We sell replacement and tuning parts for 110 cc scooters and want our own front drive pulley for the automatic rubber-belt transmission.
It sits on the crankshaft inside the belt case and changes the ratio by itself with engine speed. Shaft, nut, belt and rear pulley stay the scooter's own.

1. Volume is 50,000 kits a year, at a factory cost of EUR 12 or less.
2. The crankshaft is 15 mm across and plain from its shoulder. A spline (ISO 4156, 29 teeth, module 0.5, 30 degrees) runs from 42 to 51 mm, then an M14 thread. One nut at 108 N m holds the pulley. Meanwhile a wrench with two 6 mm pins, 74 mm apart, stops it from turning.
3. The belt is 18.5 mm wide and 9.5 mm deep, with a 28 degree V. To line up with the rear pulley, the outboard flank must stand 47.4 ± 0.3 mm from the shoulder at a radius of 30 mm.
4. The belt's outer edge starts at a radius of 32 mm or less and climbs at least 20 mm. The flanks never touch.
5. The engine gives 9 N m and runs to 8,500 rpm. The belt pushes the flanks apart with up to 1,500 N, mostly on one side.
6. At 6,000 rpm and half travel the pulley presses on the belt with 700 to 1,100 N. When the engine slows, the rear pulley's spring must bring it back to the starting ratio.
7. Room is 125 mm across, 70 mm outboard of the shoulder and 5 mm inboard. Mass is 750 g at most.
8. Moving parts reach 130 °C. No grease may be used near the belt.
9. The pulley must move cooling air through the case.
10. To avoid rattle, neither flank may turn more than 0.3 mm against the shaft, measured at a radius of 40 mm.
11. Without machining, dealers must be able to change the shift speed, and to change the belt's starting radius by 0.8 mm or more.

**Design reasoning**

## From the belt to the stroke

A 28° belt needs two flanks of 14°. It climbs 1 mm for every 2·tan 14° = 0.50 mm that the groove closes, so a 20 mm climb needs 10 mm of stroke. I take 11.3 mm, which gives 22.7 mm.

Each cone starts from a flat at a radius of 16 mm. With the flats 12.08 mm apart, the belt's outer edge starts at 16 + (18.5 − 12.08)/0.499 = 28.9 mm. It ends at 51.5 mm with the flats still 0.8 mm apart. The flanks are 112 and 114 mm across.

Three loads govern:

- **Tilt:** 1,500 N at a radius of 40 mm is 60 N m on each half.
- **Drive:** each flank carries half of 9 N m. With a shock factor of 2, that is 9 N m.
- **Clamp:** 108 N m on an M14 thread gives about 108/(0.2 × 0.014) = 39 kN.

## What closes the groove

| Option | At the brief's limits | Result |
|---|---|---|
| Six loose rollers between curved tracks and a fixed sloping plate | 10.7 g each | chosen |
| Three hinged weights, 1:1 lever | 860/3 N at 33 mm radius and 6,000 rpm: 22 g each | adds three bored pivots that must run dry |
| Electric screw | thrust bearing for 1,500 N at 8,500 rpm, motor and controller | cannot meet the cost aim |

Loose rollers also let a dealer change the shift speed by swapping weights.

The rollers move from 26 to 38 mm radius. The plate slopes at 25° and gives 12·tan 25° = 5.6 mm of stroke. The track gives the other 5.7 mm, steepening from 10° to 41°. On a straight track the thrust at constant speed would grow with radius, by 46%. Here it falls from about 1,025 to 725 N at 6,000 rpm. At half stroke it is 6 × 0.0107 × 0.033 × 628²/(tan 25° + tan 27°), or about 860 N before friction.

In low gear the surfaces meet at 35°, so the rollers are squeezed back inward only while friction stays below tan 17.5° = 0.32. Dry PA6-GF30 would come near that limit, and its glass would wear the aluminium tracks. The rollers are therefore a nylon with aramid fibre and PTFE.

## Turning the sliding half without dragging it

A key on the 22 mm boss would carry 9 N m at 11 mm radius, or 820 N. At a friction of 0.15 that resists the shift with 123 N. Three posts at about 40 mm radius carry 75 N each, and the drag falls to 34 N. The posts run in nylon sliders pushed into notches of the plate.

The tracks stand 38° to each side of a post. That leaves 76° across each post for the slider's seat, and 44° between the two tracks of a pair.

Clamping alone drives the plate: 39 kN × 0.15 × 9.3 mm is about 54 N m per face, against 9 needed.

## A steel centre in an aluminium face

| Fixed half | Number that settles it | Result |
|---|---|---|
| All aluminium | 39 kN on the 131 mm² clamping land is 298 MPa; the casting yields at about 160 | crushes |
| All steel | the 3.5 mm disc alone gains about 160 g, so the kit reaches 810 g | over the mass limit |
| Aluminium cast round a steel hub | the nut's torque puts about 23 MPa of shear on a 39 mm knurled flange | chosen |

Casting the hub in also saves screws and their holes. The aluminium is 2.9 to 3.8 mm thick in front of the flange and 2.5 mm behind it. Twelve blades on the back move air. Their crests run out level into the collar, because a notch there would be bent once a turn.

## Sliding dry on the shaft

Grease is ruled out, so an oil-filled sintered bronze bush slides on a hardened boss. It bears over 27 mm. With all the thrust at one point, its edge pressure is 6 × 60,000/(22 × 27²) = 22 MPa, against about 28 allowed at this slow creep. The bush is pressed in 0.07 mm tight, which closes its bore from 22.1 to about 22.05 mm. On the 22.015 mm boss that leaves 0.035 mm.

## Pieces, materials and processes

The cost aim rules out milling six curved tracks, so they are cast to size. The posts are cast with 0.3 mm of stock on each side, and six short cuts mill them parallel, 5.8 mm wide. Left as cast, their draft would let the play grow from about 0.2 mm in low gear to 0.4 mm at full shift, and a tighter slot would grip the post in low gear once the nylon is hot and damp.

| Piece | Material | Process and what it asks |
|---|---|---|
| Movable sheave | aluminium A380 | die cast, then turned, and the posts' sides milled; tracks draw along the axis with 1.5° draft, posts with 0.5° |
| Fixed face | aluminium A380 | die cast round the hub; land, bore, cone and rim turned in one chucking |
| Splined hub | steel C45 | cold forged, knurled, cast in, broached; no undercuts along the axis |
| Ramp plate | 16MnCr5 | stamped, drawn, case hardened, blackened; one thickness, 2.28 mm |
| Boss | 16MnCr5 | cold extruded, case hardened, ground |
| Shim | spring steel | blanked from hard strip |
| Slider, 3 | PA6 | injection moulded; a slide forms the groove |
| Roller shell, 6 | PA6 with aramid fibre and PTFE | moulded round the core, then turned true |
| Roller core, 6 | brass C360 | turned from tube; the bore sets the mass |
| Bush | sintered bronze | bought, 22 × 27 × 28 mm, bore sized to 22.1 |

## Putting it together

1. Press the bush into the sheave.
2. Lay the six rollers in their tracks, wide lips trailing.
3. Push the sliders into the plate from its rim.
4. Lower the plate over the posts. Chamfers of 0.8 mm under the slots find the post tops.
5. Push the boss through the bush up to the plate.
6. Slide this group onto the crankshaft, then add shim, belt and fixed face, and tighten the nut.

## Check against the brief

| Need | Verdict |
|---|---|
| 1 Cost | Not costed, which has to be done against the EUR 12 before release. Tracks as cast, one pressed plate for all ramps and a cast-in hub serve it; milling the posts adds to it. |
| 2 Shaft, nut and wrench | Met. Bores are 15.03 to 15.1 mm on the 15 mm shaft, the spline matches, and the tool holes are at least 6.5 mm wide on 74 mm centres. |
| 3 Belt line | Met with the shim fitted: 2.28 + 40 + 0.5 + 1.1 + 14·tan 14° = 47.4 mm. |
| 4 Belt radius | Met: starts at 28.9 mm, climbs 22.7 mm, flats 0.8 mm apart at the end. |
| 5 Loads | Missed at the rib feet, with about 150 MPa against 107 allowed; see below. The rest is to be tested. |
| 6 Thrust and return | To be tested. Thrust works out at 860 N before friction, which lowers it while the rollers move out and raises it while they return. Whether it then keeps within 700 to 1,100 N must be worked out too; return depends on friction. |
| 7 Room and mass | Met: 114 mm across, 62.4 mm outboard, 1.9 mm inboard; about 650 g. |
| 8 Heat, no grease | No grease is used. Wear, the unfilled nylon of the sliders and the glass-free rollers are to be tested at 130 °C. |
| 9 Cooling air | To be tested. |
| 10 Rattle | Within 0.3 mm as drawn, but not shown at the tolerances: the 6.08 mm slots close by 0.05 mm when pressed into the plate, which leaves 6.03 − 5.8 = 0.23 mm on the posts over the whole stroke. The other 0.07 mm has to cover the tolerances of slots and posts and the sliders' wear, which aren't worked out yet. The fixed flank is clamped by the nut and has no play. |
| 11 Tuning | Shift speed: met upward, by swapping in lighter rollers; heavier ones, which lower it, must wait for thicker ribs. Starting radius: reached by moving the 0.5 mm shim from the boss's outboard end to between shoulder and plate. This raises the belt by 0.5/0.499 = 1.0 mm with the flats still 0.3 mm apart at the end, and the outboard flank stays at 47.4 mm. A track cast 0.2 mm too long would take 0.2 × (tan 25° + tan 41°) = 0.27 mm of that gap, so it must still be checked with castings at their limits. As that leaves next to nothing for the other pieces, the tracks must also end sooner; the stroke has 1.3 mm to spare. Leaving the shim out would bring that flank to 46.9 mm, 0.2 mm outside its band. |

The rib feet and the tracks' outer ends must be put right before release, as the model that follows has neither change; balance is open too:

- **Rib feet of the sheave.** I estimate 150 MPa at 8,500 rpm, against a yield of 160. Tuning rollers of 15 g would already leave a slight local set, so the ceiling lies below them. A broken rib could burst the sheave: before any full-speed run, ribs and feet must be thickened, at some cost in mass, until the heaviest roller sold gives at most 160/1.5 = 107 MPa at 8,500 rpm. Their thickness, and the weight of that roller, still have to be worked out.
- **Balance.** There is no balancing step. Each cone is turned in one chucking with its bore instead, but the backs stay mostly as cast. The unbalance this can leave at 8,500 rpm is still to be worked out, and a balancing step added if it is too much for the crankshaft.

design.py (build123d, millimetres) builds the pieces and their assembly, and ends with product, the parts list, where each made piece names the folder of its shop programs. Its other words: bodies: what moves as one, the first standing still; joins: how the copies of a body hold; joints: a tree, each at 0 in the pose drawn; after: joints that move first; holds_by: the pair that keeps a setting, or hand, or load; loose: taken away before the rest moves; stops: copies that meet at the end of a range; followers: pushed along until they touch; order: each copy with the way it comes from, and how far; show: about six seconds of the product at work; stands: false if it is held, hung or bolted down; mounted: what a wall, door or bench holds; part_of: the larger machine; yearly: how many are made in a year; spec: the ratings, loads, sizes and flows of such a product; turn: leaves its place by turning; tolerances: datums, sizes and fits that matter, by piece.

FILE: design.py
"""Scooter CVT variator, 110 cc class."""
from math import asin, cos, hypot, radians, sin, tan

from build123d import *


SHAFT_FIT, SHAFT_HOLE = 15.03, 15.1  # on the 15 mm crankshaft: ground to F7, and punched
SPLINE_TEETH, SPLINE_BORE, SPLINE_D = 29, 14.1, 15.25  # ISO 4156, module 0.5, 30 degrees, flat root; the bore passes over an M14 thread
SPLINE_GAP, SPLINE_ROOT = 1.05, 0.4  # width of a tooth space at the bore and at its root; the involute flanks are straight
CONE, FLAT_R = 14, 16  # for an 18.5 mm V-belt of 28 degrees; each cone starts from a flat
STOCK, EDGE, FILLET = 0.5, 0.5, 0.8  # turning stock, chamfers and inside corners of the castings
DRAFT, FINE_DRAFT = 1.5, 0.5  # on the castings, and on the nylon pieces and the posts

# Movable sheave: z = 0 is the flat in the middle of its cone, and a post stands on +x
SHEAVE_R, FLANGE_Z, LEDGE_Z = 57, 12.5, 13.1
WALL_R, WALL_TOP_R, WALL_Z, RIB_R, RIB_T = 53, 52.5, 26, 45.3, 2
TRACK_SKEW, TRACK_W = 38, 14.8  # a track lies 38 degrees to each side of a post
TEE_IN, TEE_W, POST_GAP, PAIR_GAP, GAP_DRAFT = 50.2, 16, 36.6, 11, 5
POST_IN, POST_OUT, POST_Z, POST_W = 38, 44, 33.7, 5.8
POST_STOCK, MILL_Z, MILL_IN, MILL_OUT, MILL_W, MILL_R = 0.3, 14, 33, 49.4, 7, 3  # a 6 mm cutter takes the posts' sides parallel, from just below the sliders up
PAD_R, PAD_D, PAD_MARK, POST_MARK, MARK_DEPTH = 46.5, 6, 4, 4.4, 0.3
POCKET_END, POCKET_ROUND, POCKET_TIP = 23, 1.4, 3
DISH_T, HUB_Z, DECK_R, DECK_Z, VEE_TIP = 3.2, 29, 26, 24, 23.5
RIB_FOOT = 1.5  # radius where a track's side wall turns up into its rib
GRIP_Z, GRIP_T = 5, 2  # a cast lip for the first chucking, turned off with the cone

# Rollers and their path
ROLLER_D, ROLLER_L, ROLLER_EDGE = 18, 14, 1
CORE_D, CORE_BORE, LIP_T, LIP_D = 15, 10.4, 1, 13
ROLLER_IN, ROLLER_OUT = 26, 38  # radius of a roller's centre in low and in high gear
PATH_R, PATH_START, STOP_PLAY = 25, 10, 0.05  # the track starts at 10 degrees and steepens outward

# Ramp plate, with its heights over the sheave in low gear
PLATE_T, PLATE_Z, PLATE_R = 2.28, 31.8, 43.5
DOME_R, DOME_ROUND, DOME_SLOPE = 18.5, 6, 65
RAMP, RAMP_R, RAMP_Z, RAMP_W = 25, 23.7, 28.7, 10
SEAT_Z, SEAT_IN, SEAT_ROUND, SEAT_DRAFT, SEAT_BLEND, SEAT_FILLET = 19.2, 29.7, 9, 18, 5, 1.5
RELIEF_AT, RELIEF_R = 45.3, 7.5
NOTCH_IN, NOTCH_W, NOTCH_ROUND = 34.4, 12, 3

# Slider
SLIDER_IN, SLIDER_KNEE, SLIDER_OUT, SLIDER_W, SLIDER_TOP = 31, 40.5, 45.8, 20.8, 2.6
NOSE_L, NOSE_W = 2.6, 11.6
SLOT_IN, SLOT_W, DIMPLE_AT, DIMPLE_D = 37.6, 6.08, 33.7, 2.4  # in the plate and hot, the slot has 0.1 of play on its post
SLIDER_BOTTOM, SLIDER_BOTTOM_W, SLOT_LEAD = 2, 16, 0.8
SLIDER_PRESS = 0.05  # the groove is this much tight on the plate's thickness, and its floor in the notch

# Bushing, boss and shim
BUSH_D, BUSH_L, BUSH_SEAT = 27.05, 28, 26.98  # stock sintered bush 22 x 27 x 28, 0.07 tight in its seat
BUSH_BORE = 22.05  # bought with a bore of 22.1, which the press fit closes
BOSS_D, BOSS_L = 22.015, 40
BOSS_BAND = 0.005
SHIM_D, SHIM_T = 21.6, 0.5

# Fixed face and its hub: z = 0 is the flat in the middle of its cone
FACE_R, FACE_T, RIM_ROUND = 56, 3.5, 1
LAND_D, LAND_H, LAND_EDGE, LAND_FILLET, MOUTH_D, SPLINE_L = 21, 1.1, 0.3, 0.4, 15.8, 7.6
HUB_L, HUB_BACK_D, RECESS_D, COLLAR_R, COLLAR_Z = 9.7, 25, 16, 21.5, -9.3
KNURL_R, KNURL_TOP, KNURL_BOTTOM = 19.5, -3.8, -6.8  # a straight-knurled flange, for the nut's 108 N m and the belt's 60 N m of tilt
FINS, FIN_T, FIN_IN, FIN_OUT, FIN_SWEEP, FIN_ROOT, FIN_Z = 12, 2.8, 21, 49.5, 32, -6.1, -18.5
FIN_KNEE, FIN_BLEND = 24, 15  # a blade's crest runs out level into the collar
TOOL_AT, TOOL_BOSS_D, TOOL_HOLE_D, TOOL_Z = 37, 11.5, 6.5, -17  # holes for the holding tool

TURN, LEAN, LEAN_TOWARD, FACE_TURN = 30, 21, 120, 18
LEAN_AT = Vector(-35.6, 48.3, 46.4)

POSTS = [0, 120, 240]
PAIRS = [post + 60 for post in POSTS]
TRACKS = [post + side * TRACK_SKEW for post in POSTS for side in (-1, 1)]
SLOPE = tan(radians(RAMP))
ROLLER_Z = RAMP_Z - (ROLLER_IN - RAMP_R) * SLOPE - (PLATE_T + ROLLER_D / 2) / cos(radians(RAMP))
PATH_X, PATH_Z = ROLLER_IN - PATH_R * sin(radians(PATH_START)), ROLLER_Z + PATH_R * cos(radians(PATH_START))
PATH_RISE = PATH_Z - ROLLER_Z - PATH_R * cos(asin((ROLLER_OUT - PATH_X) / PATH_R))
ROLLER_RUN = (ROLLER_OUT - ROLLER_IN) / cos(radians(RAMP))
STROKE = (ROLLER_OUT - ROLLER_IN) * SLOPE + PATH_RISE  # 11.3, which lifts the belt by 22.7
RIB_OUT = TRACK_W / 2 + (WALL_Z - ROLLER_Z) * tan(radians(DRAFT)) + RIB_T
CORE_L = ROLLER_L - 2 * LIP_T
GROOVE_W = PLATE_T - SLIDER_PRESS
SHEAVE_Z = SHIM_T + BOSS_L + PLATE_T - PLATE_Z  # the cones' flats stand 12.1 apart in low gear and 0.8 in high gear
FROM_X = (Align.MIN, Align.CENTER)
STANDING = (Align.CENTER, Align.CENTER, Align.MIN)


def cone(r):
    """Depth of a belt cone at radius r."""
    return (r - FLAT_R) * tan(radians(CONE))


def polar(r, angle, across=0):
    """The point r along a direction, and across to the left of it."""
    return Vector(r, across).rotate(Axis.Z, angle)


def around(angles):
    return Locations(*[Rot(0, 0, angle) for angle in angles])


def revolved(*corners):
    """The body of revolution with these (radius, height) corners."""
    with BuildPart() as body:
        with BuildSketch(Plane.XZ):
            Polygon(*corners, align=None)
        revolve(axis=Axis.Z)
    return body.part


def drafted(outline, at, low, high, angle):
    """A prism from low to high, which has the outline at one height and narrows upward by the angle."""
    with BuildPart() as body:
        with BuildSketch(Plane.XY.offset(low)):
            add(outline)
        extrude(amount=high - low)
        draft(body.faces().filter_by(Axis.Z, reverse=True), Plane.XY.offset(at), angle)
    return body.part


def strip(x0, x1, width, corner, y=0):
    """A rounded rectangle from x0 to x1."""
    with BuildSketch() as outline:
        with Locations((x0, y)):
            RectangleRounded(x1 - x0, width, corner, align=FROM_X)
    return outline.sketch


def track_room():
    """A roller track along +x. Its two ends are the stops of the stroke."""
    end = ROLLER_OUT + ROLLER_D / 2 + STOP_PLAY - PATH_RISE * tan(radians(DRAFT))
    with BuildPart() as room:
        add(drafted(strip(ROLLER_IN - ROLLER_D / 2, end, TRACK_W, 1.2), ROLLER_Z, 3, POST_Z, -DRAFT))
        with BuildSketch(Plane.XZ), Locations((PATH_X, PATH_Z)):
            Circle(PATH_R + ROLLER_D / 2)
        extrude(amount=TRACK_W, both=True, mode=Mode.INTERSECT)
        fillet(room.faces().filter_by(GeomType.CYLINDER).sort_by(SortBy.AREA)[-1].edges(), FILLET)
    return room.part


def pocket_room(outline):
    """A drafted pocket between two tracks, down to the back of the cone."""
    dish = revolved((FLAT_R - 1, -1), (SHEAVE_R, -1), *[(r, cone(r) + DISH_T) for r in (SHEAVE_R, FLAT_R - 1)])
    with BuildPart() as room:
        add(drafted(outline, WALL_Z, 0, POST_Z, -DRAFT))
        add(dish, rotation=(0, 0, 180), mode=Mode.SUBTRACT)
        fillet(room.faces().sort_by(Axis.Z)[0].edges(), FILLET)
    return room.part


def post_pocket():
    """The pocket round a post on +x."""
    x, y, _ = polar(PAD_R, TRACK_SKEW, -RIB_OUT)
    with BuildSketch() as outline:
        Polygon((RIB_OUT / sin(radians(TRACK_SKEW)), 0), (x, -y), (TEE_IN, -POCKET_END / 2), (TEE_IN, POCKET_END / 2), (x, y), align=None)
        fillet(outline.vertices().sort_by(Axis.X)[1:], POCKET_ROUND)
        fillet(outline.vertices().sort_by(Axis.X)[0], POCKET_TIP)
    return pocket_room(outline.sketch)


def pair_pocket():
    """The pocket on +x between the two tracks of a pair, with its ejector pad."""
    skew, end = radians(60 - TRACK_SKEW), PAD_R + 1
    tip = RIB_OUT / sin(skew)
    with BuildSketch() as outline:
        Polygon((tip, 0), (end, (tip - end) * tan(skew)), (end, (end - tip) * tan(skew)), align=None)
        with Locations((PAD_R, 0)):
            Circle(PAD_D / 2, mode=Mode.SUBTRACT)
        fillet(outline.vertices().group_by(Axis.X)[-1], POCKET_ROUND)
        fillet(outline.vertices().sort_by(Axis.X)[0], POCKET_TIP)
    return pocket_room(outline.sketch)


def wall_gap(start, width, y=0):
    """An opening in the outer wall, down to the ledge."""
    with BuildPart() as gap:
        add(drafted(strip(start, SHEAVE_R + 3, width, FILLET, y), LEDGE_Z, LEDGE_Z, POST_Z, -GAP_DRAFT))
        fillet(gap.edges().group_by(Axis.Z)[0], EDGE)
    return gap.part


def guide_post():
    """A post on +x, cast with stock on its sides, whose back slopes down to the wall, with an ejector mark on top."""
    out = WALL_TOP_R - 0.3
    with BuildPart() as post:
        add(drafted(strip(POST_IN, WALL_R + 2, POST_W + 2 * POST_STOCK, FILLET), POST_Z, 0, POST_Z, FINE_DRAFT))
        with BuildSketch(Plane.XZ):
            Polygon((DECK_R, cone(DECK_R) + 1), (out, cone(out) + 1), (out, WALL_Z), (POST_OUT, POST_Z), (DECK_R, POST_Z), align=None)
        extrude(amount=POST_W, both=True, mode=Mode.INTERSECT)
        fillet([e for e in post.edges() if (e @ 0.5).Z > WALL_Z + 1], EDGE)
        with Locations(((POST_IN + POST_OUT) / 2, 0, POST_Z)):
            Hole(POST_MARK / 2, MARK_DEPTH)
    return post.part


def sheave_casting():
    seat, rim, lip, rib = BUSH_SEAT / 2 - STOCK, SHEAVE_R + STOCK, SHEAVE_R + STOCK - GRIP_T, RIB_R - 0.2
    with BuildPart() as sheave:
        add(revolved((seat - 0.5, HUB_Z), (seat + 0.3, -STOCK), (FLAT_R, -STOCK),
                     (lip - 1, cone(lip - 1) - STOCK), (lip, GRIP_Z), (rim, GRIP_Z), (rim + 0.2, LEDGE_Z), (WALL_R + STOCK, LEDGE_Z),
                     (WALL_TOP_R + STOCK, WALL_Z), (RIB_R, WALL_Z), (rib, DECK_Z - (rib - DECK_R) * SLOPE), (DECK_R, DECK_Z), (FLAT_R, HUB_Z)))
        fillet([e for e in sheave.edges().filter_by(GeomType.CIRCLE) if abs(e.radius - rib) < 0.01], RIB_FOOT)
        with around(TRACKS):
            add(track_room(), mode=Mode.SUBTRACT)
        with around(POSTS):
            add(post_pocket(), mode=Mode.SUBTRACT)
            for side in (-1, 1):
                add(wall_gap(POST_OUT - 1, (POST_GAP - TEE_W) / 2, side * (POST_GAP + TEE_W) / 4), mode=Mode.SUBTRACT)
            add(guide_post())
        fillet([e for e in sheave.edges(Select.NEW) if (e @ 0.5).Z < WALL_Z - 1], FILLET - 0.2)  # roots of the posts
        with around(PAIRS):
            add(pair_pocket(), mode=Mode.SUBTRACT)
            add(wall_gap(PAD_R - PAD_D / 2 - 1, PAIR_GAP), mode=Mode.SUBTRACT)
            floor = cone(VEE_TIP) + DISH_T + 0.5  # the wall between two tracks stops short of the hub
            add(drafted(strip(FLAT_R + 1.5, VEE_TIP, 6.4, 1), floor, floor, POST_Z, -DRAFT), mode=Mode.SUBTRACT)
        tee = hypot(TEE_IN, TEE_W / 2 - (WALL_Z - LEDGE_Z) * tan(radians(GAP_DRAFT)))
        tips = [v for v in sheave.vertices() if any(hypot(hypot(v.X, v.Y) - r, v.Z - WALL_Z) < 0.02 for r in (RIB_R, tee))]
        fillet([e for e in sheave.edges() if abs((e % 0.5).Z) > 0.9 and any(v in tips for v in e.vertices())], FILLET)  # ends of the tees, and the ribs with their side walls
        with PolarLocations(PAD_R, len(PAIRS), PAIRS[0]), Locations((0, 0, LEDGE_Z)):  # ejector pads
            Hole(PAD_MARK / 2, MARK_DEPTH)
    return sheave.part


def make_movable_sheave():
    seat = BUSH_SEAT / 2
    with BuildPart() as sheave:
        add(sheave_casting())
        add(revolved((seat, POST_Z + 1), (seat, EDGE), (seat + EDGE, 0), (FLAT_R, 0),
                     (SHEAVE_R - EDGE, cone(SHEAVE_R - EDGE)), (SHEAVE_R, cone(SHEAVE_R - EDGE) + EDGE), (SHEAVE_R, FLANGE_Z - EDGE),
                     (SHEAVE_R - EDGE, FLANGE_Z), (WALL_R, FLANGE_Z), (WALL_TOP_R, WALL_Z), (WALL_TOP_R, POST_Z + 1)), mode=Mode.INTERSECT)
        with BuildSketch(Plane.XY.offset(MILL_Z)):  # the posts' sides
            with around(POSTS):
                for side in (-1, 1):
                    add(strip(MILL_IN, MILL_OUT, MILL_W, MILL_R, side * (POST_W + MILL_W) / 2))
        extrude(amount=POST_Z, mode=Mode.SUBTRACT)
    return sheave.part


def ramp_outline(reach):
    """A level line of the plate's flanks: a flat over each track, and round between them."""
    skews = (TRACK_SKEW, 60 - TRACK_SKEW)
    with BuildSketch() as outline:
        Polygon(*[polar(reach / cos(radians(skews[k % 2])), 60 * k) for k in range(6)], align=None)
        for skew in skews:
            corners = [v for v in outline.vertices() if abs(Vector(v).length - reach / cos(radians(skew))) < 0.001]
            fillet(corners, reach - RAMP_W / 2 / tan(radians(skew)))
    return outline.sketch


def seat_room(inset):
    """The sunken seat of a slider, with its sides along the two tracks."""
    floor, nose = SEAT_Z - inset, SEAT_ROUND + inset * tan(radians(45 - SEAT_DRAFT / 2))
    tip = Vector(SEAT_IN + SEAT_ROUND - nose / sin(radians(TRACK_SKEW)), 0)
    with BuildSketch() as outline:
        Polygon(tip, tip + polar(PLATE_R, -TRACK_SKEW), tip + polar(PLATE_R, TRACK_SKEW), align=None)
        fillet(outline.vertices().sort_by(Axis.X)[0], nose)
    with BuildPart() as room:
        add(drafted(outline.sketch, floor, floor, PLATE_Z, -SEAT_DRAFT))
        fillet(room.edges().group_by(Axis.Z)[0], SEAT_FILLET + inset)
    return room.part


def plate_form(inset):
    """All that lies under the outer face of the plate (inset 0) or under its roller face (inset PLATE_T)."""
    top = PLATE_Z - inset
    flank = ramp_outline(RAMP_R - (PLATE_Z - 1 - RAMP_Z) / SLOPE - inset * tan(radians(RAMP / 2)))
    with BuildPart() as form:
        add(drafted(flank, top - 1, LEDGE_Z - 1, top - 1, 90 - RAMP))
        with around(POSTS):
            add(seat_room(inset), mode=Mode.SUBTRACT)
        fillet(form.edges(Select.NEW), SEAT_BLEND - inset)
        with BuildSketch(Plane.XZ) as dome:
            corner = DOME_R + (DOME_ROUND - inset) * tan(radians(DOME_SLOPE / 2))
            Polygon((0, top - 5), (corner + 5 / tan(radians(DOME_SLOPE)), top - 5), (corner, top), (0, top), align=None)
            fillet(dome.vertices().group_by(Axis.Y)[-1].sort_by(Axis.X)[-1], DOME_ROUND - inset)
        revolve(axis=Axis.Z)
    return form.part


def make_ramp_plate():
    with BuildPart() as plate:
        with BuildSketch(Plane.XY.offset(LEDGE_Z)):
            add(ramp_outline(PLATE_R))
            Circle(SHAFT_HOLE / 2, mode=Mode.SUBTRACT)
            with around(POSTS):
                add(strip(NOTCH_IN, WALL_R, NOTCH_W, NOTCH_ROUND), mode=Mode.SUBTRACT)
            with PolarLocations(RELIEF_AT, len(PAIRS), PAIRS[0]):
                Circle(RELIEF_R, mode=Mode.SUBTRACT)
        extrude(amount=PLATE_Z)
        add(plate_form(0), mode=Mode.INTERSECT)
        add(plate_form(PLATE_T), mode=Mode.SUBTRACT)
    return plate.part


def slider_web():
    """The outline of the groove's floor, which sits in the plate's notch."""
    return strip(NOTCH_IN, WALL_R, NOTCH_W + SLIDER_PRESS, NOTCH_ROUND)


def make_slider():
    """z = 0 is the middle of the groove that grips the plate."""
    high, low = GROOVE_W / 2 + SLIDER_TOP, -GROOVE_W / 2 - SLIDER_BOTTOM
    half = [(SLIDER_IN + NOSE_L, NOSE_W / 2), (SLIDER_KNEE, SLIDER_W / 2), (SLIDER_OUT - 1.2, SLIDER_W / 2),
            (SLIDER_OUT, NOTCH_W / 2 + 0.5), (SLIDER_OUT, SLOT_W / 2), (SLOT_IN, SLOT_W / 2)]
    with BuildSketch() as outline:
        with BuildLine():
            sides = Polyline(*half, *[(x, -y) for x, y in half[::-1]])
            ThreePointArc(sides @ 0, (SLIDER_IN, 0), sides @ 1)
        make_face()
        fillet([v for v in outline.vertices() if abs(v.X - SLIDER_KNEE) < 0.01], 4)
        fillet([v for v in outline.vertices() if v.X > POST_OUT or abs(v.X - SLOT_IN) < 0.01], 0.4)
    with BuildPart() as slider:
        add(drafted(outline.sketch, high, low, high, -FINE_DRAFT))
        add(drafted(strip(SLOT_IN, WALL_R, SLOT_W, 0.4), low + SLOT_LEAD, low, low + SLOT_LEAD + 0.1, 45), mode=Mode.SUBTRACT)  # leads onto the post
        with Locations((DIMPLE_AT, 0, high + DIMPLE_D / 2)):
            Sphere(DIMPLE_D / 2 ** 0.5, mode=Mode.SUBTRACT)
        with BuildSketch():
            Circle(WALL_R)
            add(slider_web(), mode=Mode.SUBTRACT)
        extrude(amount=GROOVE_W / 2, both=True, mode=Mode.SUBTRACT)
        with Locations(*[(SLIDER_KNEE, side * SLIDER_BOTTOM_W, -PLATE_T) for side in (-1, 1)]):  # the lower lip is the narrower one
            Box(SLIDER_W, SLIDER_BOTTOM_W, 2 * PLATE_T, mode=Mode.SUBTRACT)
    return slider.part


def make_roller_core():
    with BuildPart() as core:
        Cylinder(CORE_D / 2, CORE_L)
        chamfer(core.edges().filter_by(GeomType.CIRCLE), EDGE)
        Hole(CORE_BORE / 2)
    return core.part


def make_roller_shell():
    """A true cylinder, moulded round its core, which it holds between a wide lip on top and a narrow one."""
    with BuildPart() as shell:
        Cylinder(ROLLER_D / 2, ROLLER_L)
        chamfer(shell.edges().filter_by(GeomType.CIRCLE), ROLLER_EDGE)
        with Locations(Plane.YX.offset(ROLLER_L / 2)):
            CounterBoreHole(CORE_BORE / 2, LIP_D / 2, LIP_T)
        add(make_roller_core(), mode=Mode.SUBTRACT)
    return shell.part


def make_bushing():
    with BuildPart() as bushing:
        Cylinder(BUSH_D / 2, BUSH_L, align=STANDING)
        Hole(BUSH_BORE / 2)
        chamfer(bushing.edges().filter_by(GeomType.CIRCLE), EDGE)
    return bushing.part


def make_boss():
    with BuildPart() as boss:
        Cylinder(BOSS_D / 2, BOSS_L, align=STANDING)
        Hole(SHAFT_FIT / 2)
        chamfer(boss.edges().filter_by(GeomType.CIRCLE), EDGE)
    return boss.part


def make_shim():
    with BuildPart() as shim:
        with BuildSketch():
            Circle(SHIM_D / 2)
            Circle(SHAFT_HOLE / 2, mode=Mode.SUBTRACT)
        extrude(amount=SHIM_T)
    return shim.part


def spline_corners():
    space = [(SPLINE_BORE / 2, -SPLINE_GAP / 2), (SPLINE_D / 2, -SPLINE_ROOT / 2), (SPLINE_D / 2, SPLINE_ROOT / 2), (SPLINE_BORE / 2, SPLINE_GAP / 2)]
    return [polar(r, 360 * k / SPLINE_TEETH, across) for k in range(SPLINE_TEETH) for r, across in space]


def hub_section(stock):
    """Half the section of the hub, with stock on the faces that are turned."""
    land, bore, mouth, recess, back = LAND_D / 2 + stock, SPLINE_BORE / 2 - stock, MOUTH_D / 2 - stock, RECESS_D / 2, HUB_BACK_D / 2
    top, bottom, end = LAND_H + stock, -HUB_L - stock, LAND_H - SPLINE_L
    with BuildSketch() as section:
        Polygon((bore, end), (recess - EDGE, end), (recess, end - EDGE), (recess, bottom), (back, bottom), (back, KNURL_BOTTOM),
                (KNURL_R, KNURL_BOTTOM), (KNURL_R, KNURL_TOP), (FLAT_R, KNURL_TOP), (FLAT_R, stock), (land, stock),
                (land, top - LAND_EDGE), (land - LAND_EDGE, top), (mouth, top), (bore, top - LAND_EDGE), align=None)
        fillet(section.vertices().filter_by_position(Axis.Y, KNURL_BOTTOM - 0.01, KNURL_TOP + 0.01).filter_by_position(Axis.X, land, FACE_R), EDGE)
        fillet(section.vertices().sort_by_distance((land, stock))[0], LAND_FILLET)
    return section.sketch


def hub_blank(stock):
    with BuildPart() as hub:
        with BuildSketch(Plane.XZ):
            add(hub_section(stock))
        revolve(axis=Axis.Z)
    return hub.part


def make_splined_hub():
    with BuildPart() as hub:
        add(hub_blank(0))
        with BuildSketch():
            Polygon(*spline_corners(), align=None)
        extrude(amount=HUB_L, both=True, mode=Mode.SUBTRACT)
    return hub.part

def fan_blades():
    with BuildSketch() as outline:
        SlotArc(Edge.make_three_point_arc(polar(FIN_IN, -FIN_SWEEP * 0.6), polar(TOOL_AT, 0), polar(FIN_OUT, FIN_SWEEP * 0.4)), FIN_T)
    with BuildPart() as blades:
        with PolarLocations(0, FINS):
            add(drafted(outline.sketch, FIN_ROOT, FIN_Z - 1, 0, -DRAFT))
        with BuildSketch(Plane.XZ) as crest:
            Polygon((FLAT_R, -2), (FLAT_R, COLLAR_Z), (FIN_KNEE, COLLAR_Z), (FIN_OUT - 3, FIN_Z), (FACE_R, FIN_Z), (FACE_R, -cone(FACE_R) - 2), align=None)
            fillet(crest.vertices().sort_by_distance((FIN_KNEE, COLLAR_Z))[0], FIN_BLEND)
        revolve(axis=Axis.Z, mode=Mode.INTERSECT)
    return blades.part

def face_casting():
    """A dish with a collar round the hub, into which the blades run."""
    rim, back, inside = FACE_R + STOCK, -cone(FACE_R - EDGE) - FACE_T, LAND_D / 2 + 1
    floor = -cone(TOOL_AT + TOOL_HOLE_D / 2) - FACE_T
    with BuildPart() as face:
        add(revolved((inside, STOCK), (inside, -FACE_T), (FLAT_R, -FACE_T), (FACE_R - EDGE, back), (rim + 0.2, back + EDGE + STOCK + 0.2),
                     (rim, STOCK - cone(rim)), (FLAT_R, STOCK)))
        add(fan_blades())
        fillet(face.edges(Select.NEW), FILLET)
        with BuildSketch(Plane.XZ) as collar:
            Polygon((inside, -1), (inside, COLLAR_Z), (COLLAR_R, COLLAR_Z), (COLLAR_R + 4, -cone(COLLAR_R + 4) - 2), align=None)
            fillet(collar.vertices().sort_by(Axis.X)[-2], 2)
        revolve(axis=Axis.Z)
        with PolarLocations(TOOL_AT, 2), Locations((0, 0, TOOL_Z)):
            Cone(TOOL_BOSS_D / 2, TOOL_BOSS_D / 2 + 0.3, -TOOL_Z - cone(TOOL_AT) - 2, align=STANDING)
            with Locations((0, 0, -2)):
                Cone(TOOL_HOLE_D / 2 + 0.5, TOOL_HOLE_D / 2, floor - TOOL_Z + 2, align=STANDING, mode=Mode.SUBTRACT)
    return face.part


def make_fixed_face():
    with BuildPart() as face:
        add(face_casting())
        add(hub_blank(STOCK), mode=Mode.SUBTRACT)
        with BuildSketch(Plane.XZ) as turned:
            Polygon((0, FIN_Z - 1), (FACE_R, FIN_Z - 1), (FACE_R, -cone(FACE_R)), (FLAT_R, 0), (0, 0), align=None)
            fillet(turned.vertices().group_by(Axis.X)[-1].sort_by(Axis.Y)[-1], RIM_ROUND)
        revolve(axis=Axis.Z, mode=Mode.INTERSECT)
    return face.part


ON_SHEAVE = Pos(0, 0, SHEAVE_Z) * Rot(0, 0, TURN)
ROLLER_PLACES = [ON_SHEAVE * Rot(0, 0, track) * Pos(ROLLER_IN, 0, ROLLER_Z) * Rot(-90, 0, 0) for track in TRACKS]
LEANING = Pos(LEAN_AT) * Rot(0, 0, LEAN_TOWARD) * Rot(0, LEAN, 0) * Rot(0, 0, FACE_TURN)

if __name__ == "__main__":
    slider, shell, core = make_slider(), make_roller_shell(), make_roller_core()
    assembly = Compound(children=[
        ON_SHEAVE * make_movable_sheave(),  # Movable sheave-1
        ON_SHEAVE * Pos(0, 0, HUB_Z - BUSH_L) * make_bushing(),  # Bushing-1
        ON_SHEAVE * make_ramp_plate(),  # Ramp plate-1
        *[ON_SHEAVE * Rot(0, 0, post) * Pos(0, 0, SEAT_Z - PLATE_T / 2) * slider for post in POSTS],  # Slider
        *[place * shell for place in ROLLER_PLACES],  # Roller shell
        *[place * core for place in ROLLER_PLACES],  # Roller core
        Pos(0, 0, SHIM_T) * make_boss(),  # Boss-1
        Pos(0, 0, 0) * make_shim(),  # Shim-1
        LEANING * make_fixed_face(),  # Fixed face-1
        LEANING * make_splined_hub(),  # Splined hub-1
    ])

SHELLS = [f"Roller shell-{k}" for k in range(1, 7)]
CORES = [f"Roller core-{k}" for k in range(1, 7)]
SLIDERS = [f"Slider-{k}" for k in range(1, 4)]
STACK = ["Ramp plate-1", "Boss-1", "Shim-1"]
UP, DOWN = [0, 0, 1], [0, 0, -1]

NORMAL = polar(sin(radians(LEAN)), LEAN_TOWARD) + Vector(0, 0, cos(radians(LEAN)))
AWAY, REACH, DIP = polar(4, LEAN_TOWARD) + Vector(UP), 140, 29
TO_SEAT = Vector(0, 0, -LAND_H) - LEAN_AT
ABOUT = TO_SEAT.cross(NORMAL - Vector(UP)).normalized()
SWING = ABOUT.cross(NORMAL).get_angle(ABOUT.cross(Vector(UP)))
POLE = LEAN_AT + TO_SEAT / 2 + ABOUT.cross(TO_SEAT) / (2 * tan(radians(SWING / 2)))

product = {
    "name": "Scooter CVT variator",
    "yearly": 50000,
    "part_of": "scooter engine",
    "stands": False,
    "mounted": ["Ramp plate-1", "Shim-1"],  # the scooter's nut clamps plate, boss, shim and hub against the crankshaft's shoulder
    "pieces": {
        "Movable sheave": {"folder": "movable_sheave", "material": "aluminium A380", "finish": "aluminium"},
        "Bushing": {"bought": "sintered bronze bush 22 x 27 x 28, bore sized to 22.1, filled with synthetic oil for 150 C", "material": "sintered bronze", "finish": "bronze", "grams": 36},
        "Ramp plate": {"folder": "ramp_plate", "material": "case-hardening steel 16MnCr5", "finish": "blackened steel"},
        "Slider": {"folder": "slider", "material": "PA6", "finish": "#9c1c24 plastic"},  # heat-stabilised, lubricated nylon
        "Roller shell": {"folder": "roller_shell", "material": "PA6", "finish": "#d9cfa8 plastic"},  # with aramid fibre and PTFE
        "Roller core": {"folder": "roller_core", "material": "brass C360", "finish": "brass"},
        "Boss": {"folder": "boss", "material": "case-hardening steel 16MnCr5", "finish": "steel"},
        "Shim": {"folder": "shim", "material": "spring steel", "finish": "steel"},
        "Fixed face": {"folder": "fixed_face", "material": "aluminium A380", "finish": "aluminium"},
        "Splined hub": {"folder": "splined_hub", "material": "steel C45", "finish": "steel"},
    },
    "tolerances": {  # the sheave's running fit: the boss, and the seat that closes the bushing's bore
        "Boss": {"datums": [[(BOSS_D + SHAFT_FIT) / 4, 0, 0], [BOSS_D / 2, 0, BOSS_L / 2]],
                 "features": [{"at": [BOSS_D / 2, 0, BOSS_L / 2], "size": [-BOSS_BAND, BOSS_BAND]}]},
        "Movable sheave": {"features": [{"at": [BUSH_SEAT / 2, 0, HUB_Z / 2], "size": "H7"}]},
    },
    "bodies": {
        "stack": STACK + SLIDERS,
        "sheave": ["Movable sheave-1", "Bushing-1"],
        "face": ["Fixed face-1", "Splined hub-1"],
        **{f"roller {k}": [shell, core] for k, (shell, core) in enumerate(zip(SHELLS, CORES), 1)},
    },
    "joins": [["Bushing-1", "Movable sheave-1", "press"], ["Fixed face-1", "Splined hub-1", "overmould"],  # cast round the hub
              *[[shell, core, "overmould"] for shell, core in zip(SHELLS, CORES)], *[[slider, "Ramp plate-1", "press"] for slider in SLIDERS]],
    "joints": [
        {"name": "fit", "type": "turn-slide", "on": "stack", "moves": "face", "at": list(POLE), "axis": list(AWAY.normalized()), "about": list(ABOUT),
         "range": {"slide": [0, REACH], "turn": [0, DIP]}, "after": {"fit.slide": REACH}, "loose": True},
        {"name": "shift", "type": "slide", "on": "stack", "moves": "sheave", "at": [0, 0, SHEAVE_Z], "axis": DOWN, "range": [0, STROKE]},
        # The rollers also turn, and have 0.4 of end play
        *[{"name": f"weight {k}", "type": "slide", "on": "stack", "moves": f"roller {k}", "at": list(place.position),
           "axis": list(polar(cos(radians(RAMP)), TURN + track) - Vector(0, 0, sin(radians(RAMP)))), "range": [0, ROLLER_RUN], "holds_by": "load"}
          for k, (place, track) in enumerate(zip(ROLLER_PLACES, TRACKS), 1)],
    ],
    "followers": [{"joint": "shift", "between": ["Movable sheave-1", SHELLS[0]], "toward": -1},
                  *[{"joint": f"weight {k}", "between": [shell, "Movable sheave-1"], "toward": 1} for k, shell in enumerate(SHELLS[1:], 2)]],
    "stops": [{"joint": "weight 1", "at": at, "between": [SHELLS[0], "Movable sheave-1"]} for at in (0, ROLLER_RUN)],
    "order": [
        {"put": ["Movable sheave-1"]},
        {"put": ["Bushing-1"], "from": DOWN, "travel": 30},
        *[{"group": f"roller {k}", "steps": [{"put": [core]}, {"put": [shell], "from": list(polar(1, TURN + track + 90)), "travel": 15}]}  # in the mould
          for k, (shell, core, track) in enumerate(zip(SHELLS, CORES, TRACKS), 1)],
        *[{"put": [f"@roller {k}"], "from": UP, "travel": 30} for k in range(1, 7)],
        {"group": "plate", "steps": [{"put": ["Ramp plate-1"]},
                                     *[{"put": [slider], "from": list(polar(1, TURN + post)), "travel": 20} for slider, post in zip(SLIDERS, POSTS)]]},
        {"put": ["@plate"], "from": UP, "travel": 30},
        {"put": ["Boss-1"], "from": DOWN, "travel": 45},
        {"put": ["Shim-1"], "from": DOWN, "travel": 10},
        {"group": "face", "steps": [{"put": ["Splined hub-1"]}, {"put": ["Fixed face-1"], "from": list(-NORMAL), "travel": 20}]},  # in the die
        {"put": ["@face"], "from": list(NORMAL), "travel": 40},  # on the engine it goes onto the spline after the belt
    ],
    "show": [{"move": {"fit.slide": REACH / 2}, "seconds": 0.5}, {"move": {"fit.slide": REACH, "fit.turn": DIP}, "seconds": 0.5},
             {"move": {"fit.slide": REACH / 4}, "seconds": 0.5}, {"move": {"fit.slide": 0, "fit.turn": SWING}, "seconds": 0.5},
             {"move": {"weight 1": ROLLER_RUN}, "seconds": 2.2}, {"move": {"weight 1": 0}, "seconds": 2}],
    "spec": {"grams": 650,
             "work": [{"drive": "weight 1", "by": "motor", "out": "shift", "travel": round(STROKE, 1)}],  # by the engine's speed
             # The belt's thrust, a 10.7 g roller on its stop at 8,500 rpm, and a slider's share of 9 N m with a shock factor of 2
             "loads": [{"on": "Movable sheave-1", "newtons": 1500, "way": UP, "at": list(polar(40, TURN + 60) + Vector(0, 0, SHEAVE_Z + cone(40)))},
                       {"on": "Movable sheave-1", "newtons": 325, "way": list(polar(1, TURN + TRACK_SKEW)),
                        "at": list(polar(ROLLER_OUT + ROLLER_D / 2, TURN + TRACK_SKEW) + Vector(0, 0, SHEAVE_Z + ROLLER_Z + PATH_RISE))},
                       {"on": "Slider-1", "newtons": 75, "way": list(polar(1, TURN + 90))}]},
}
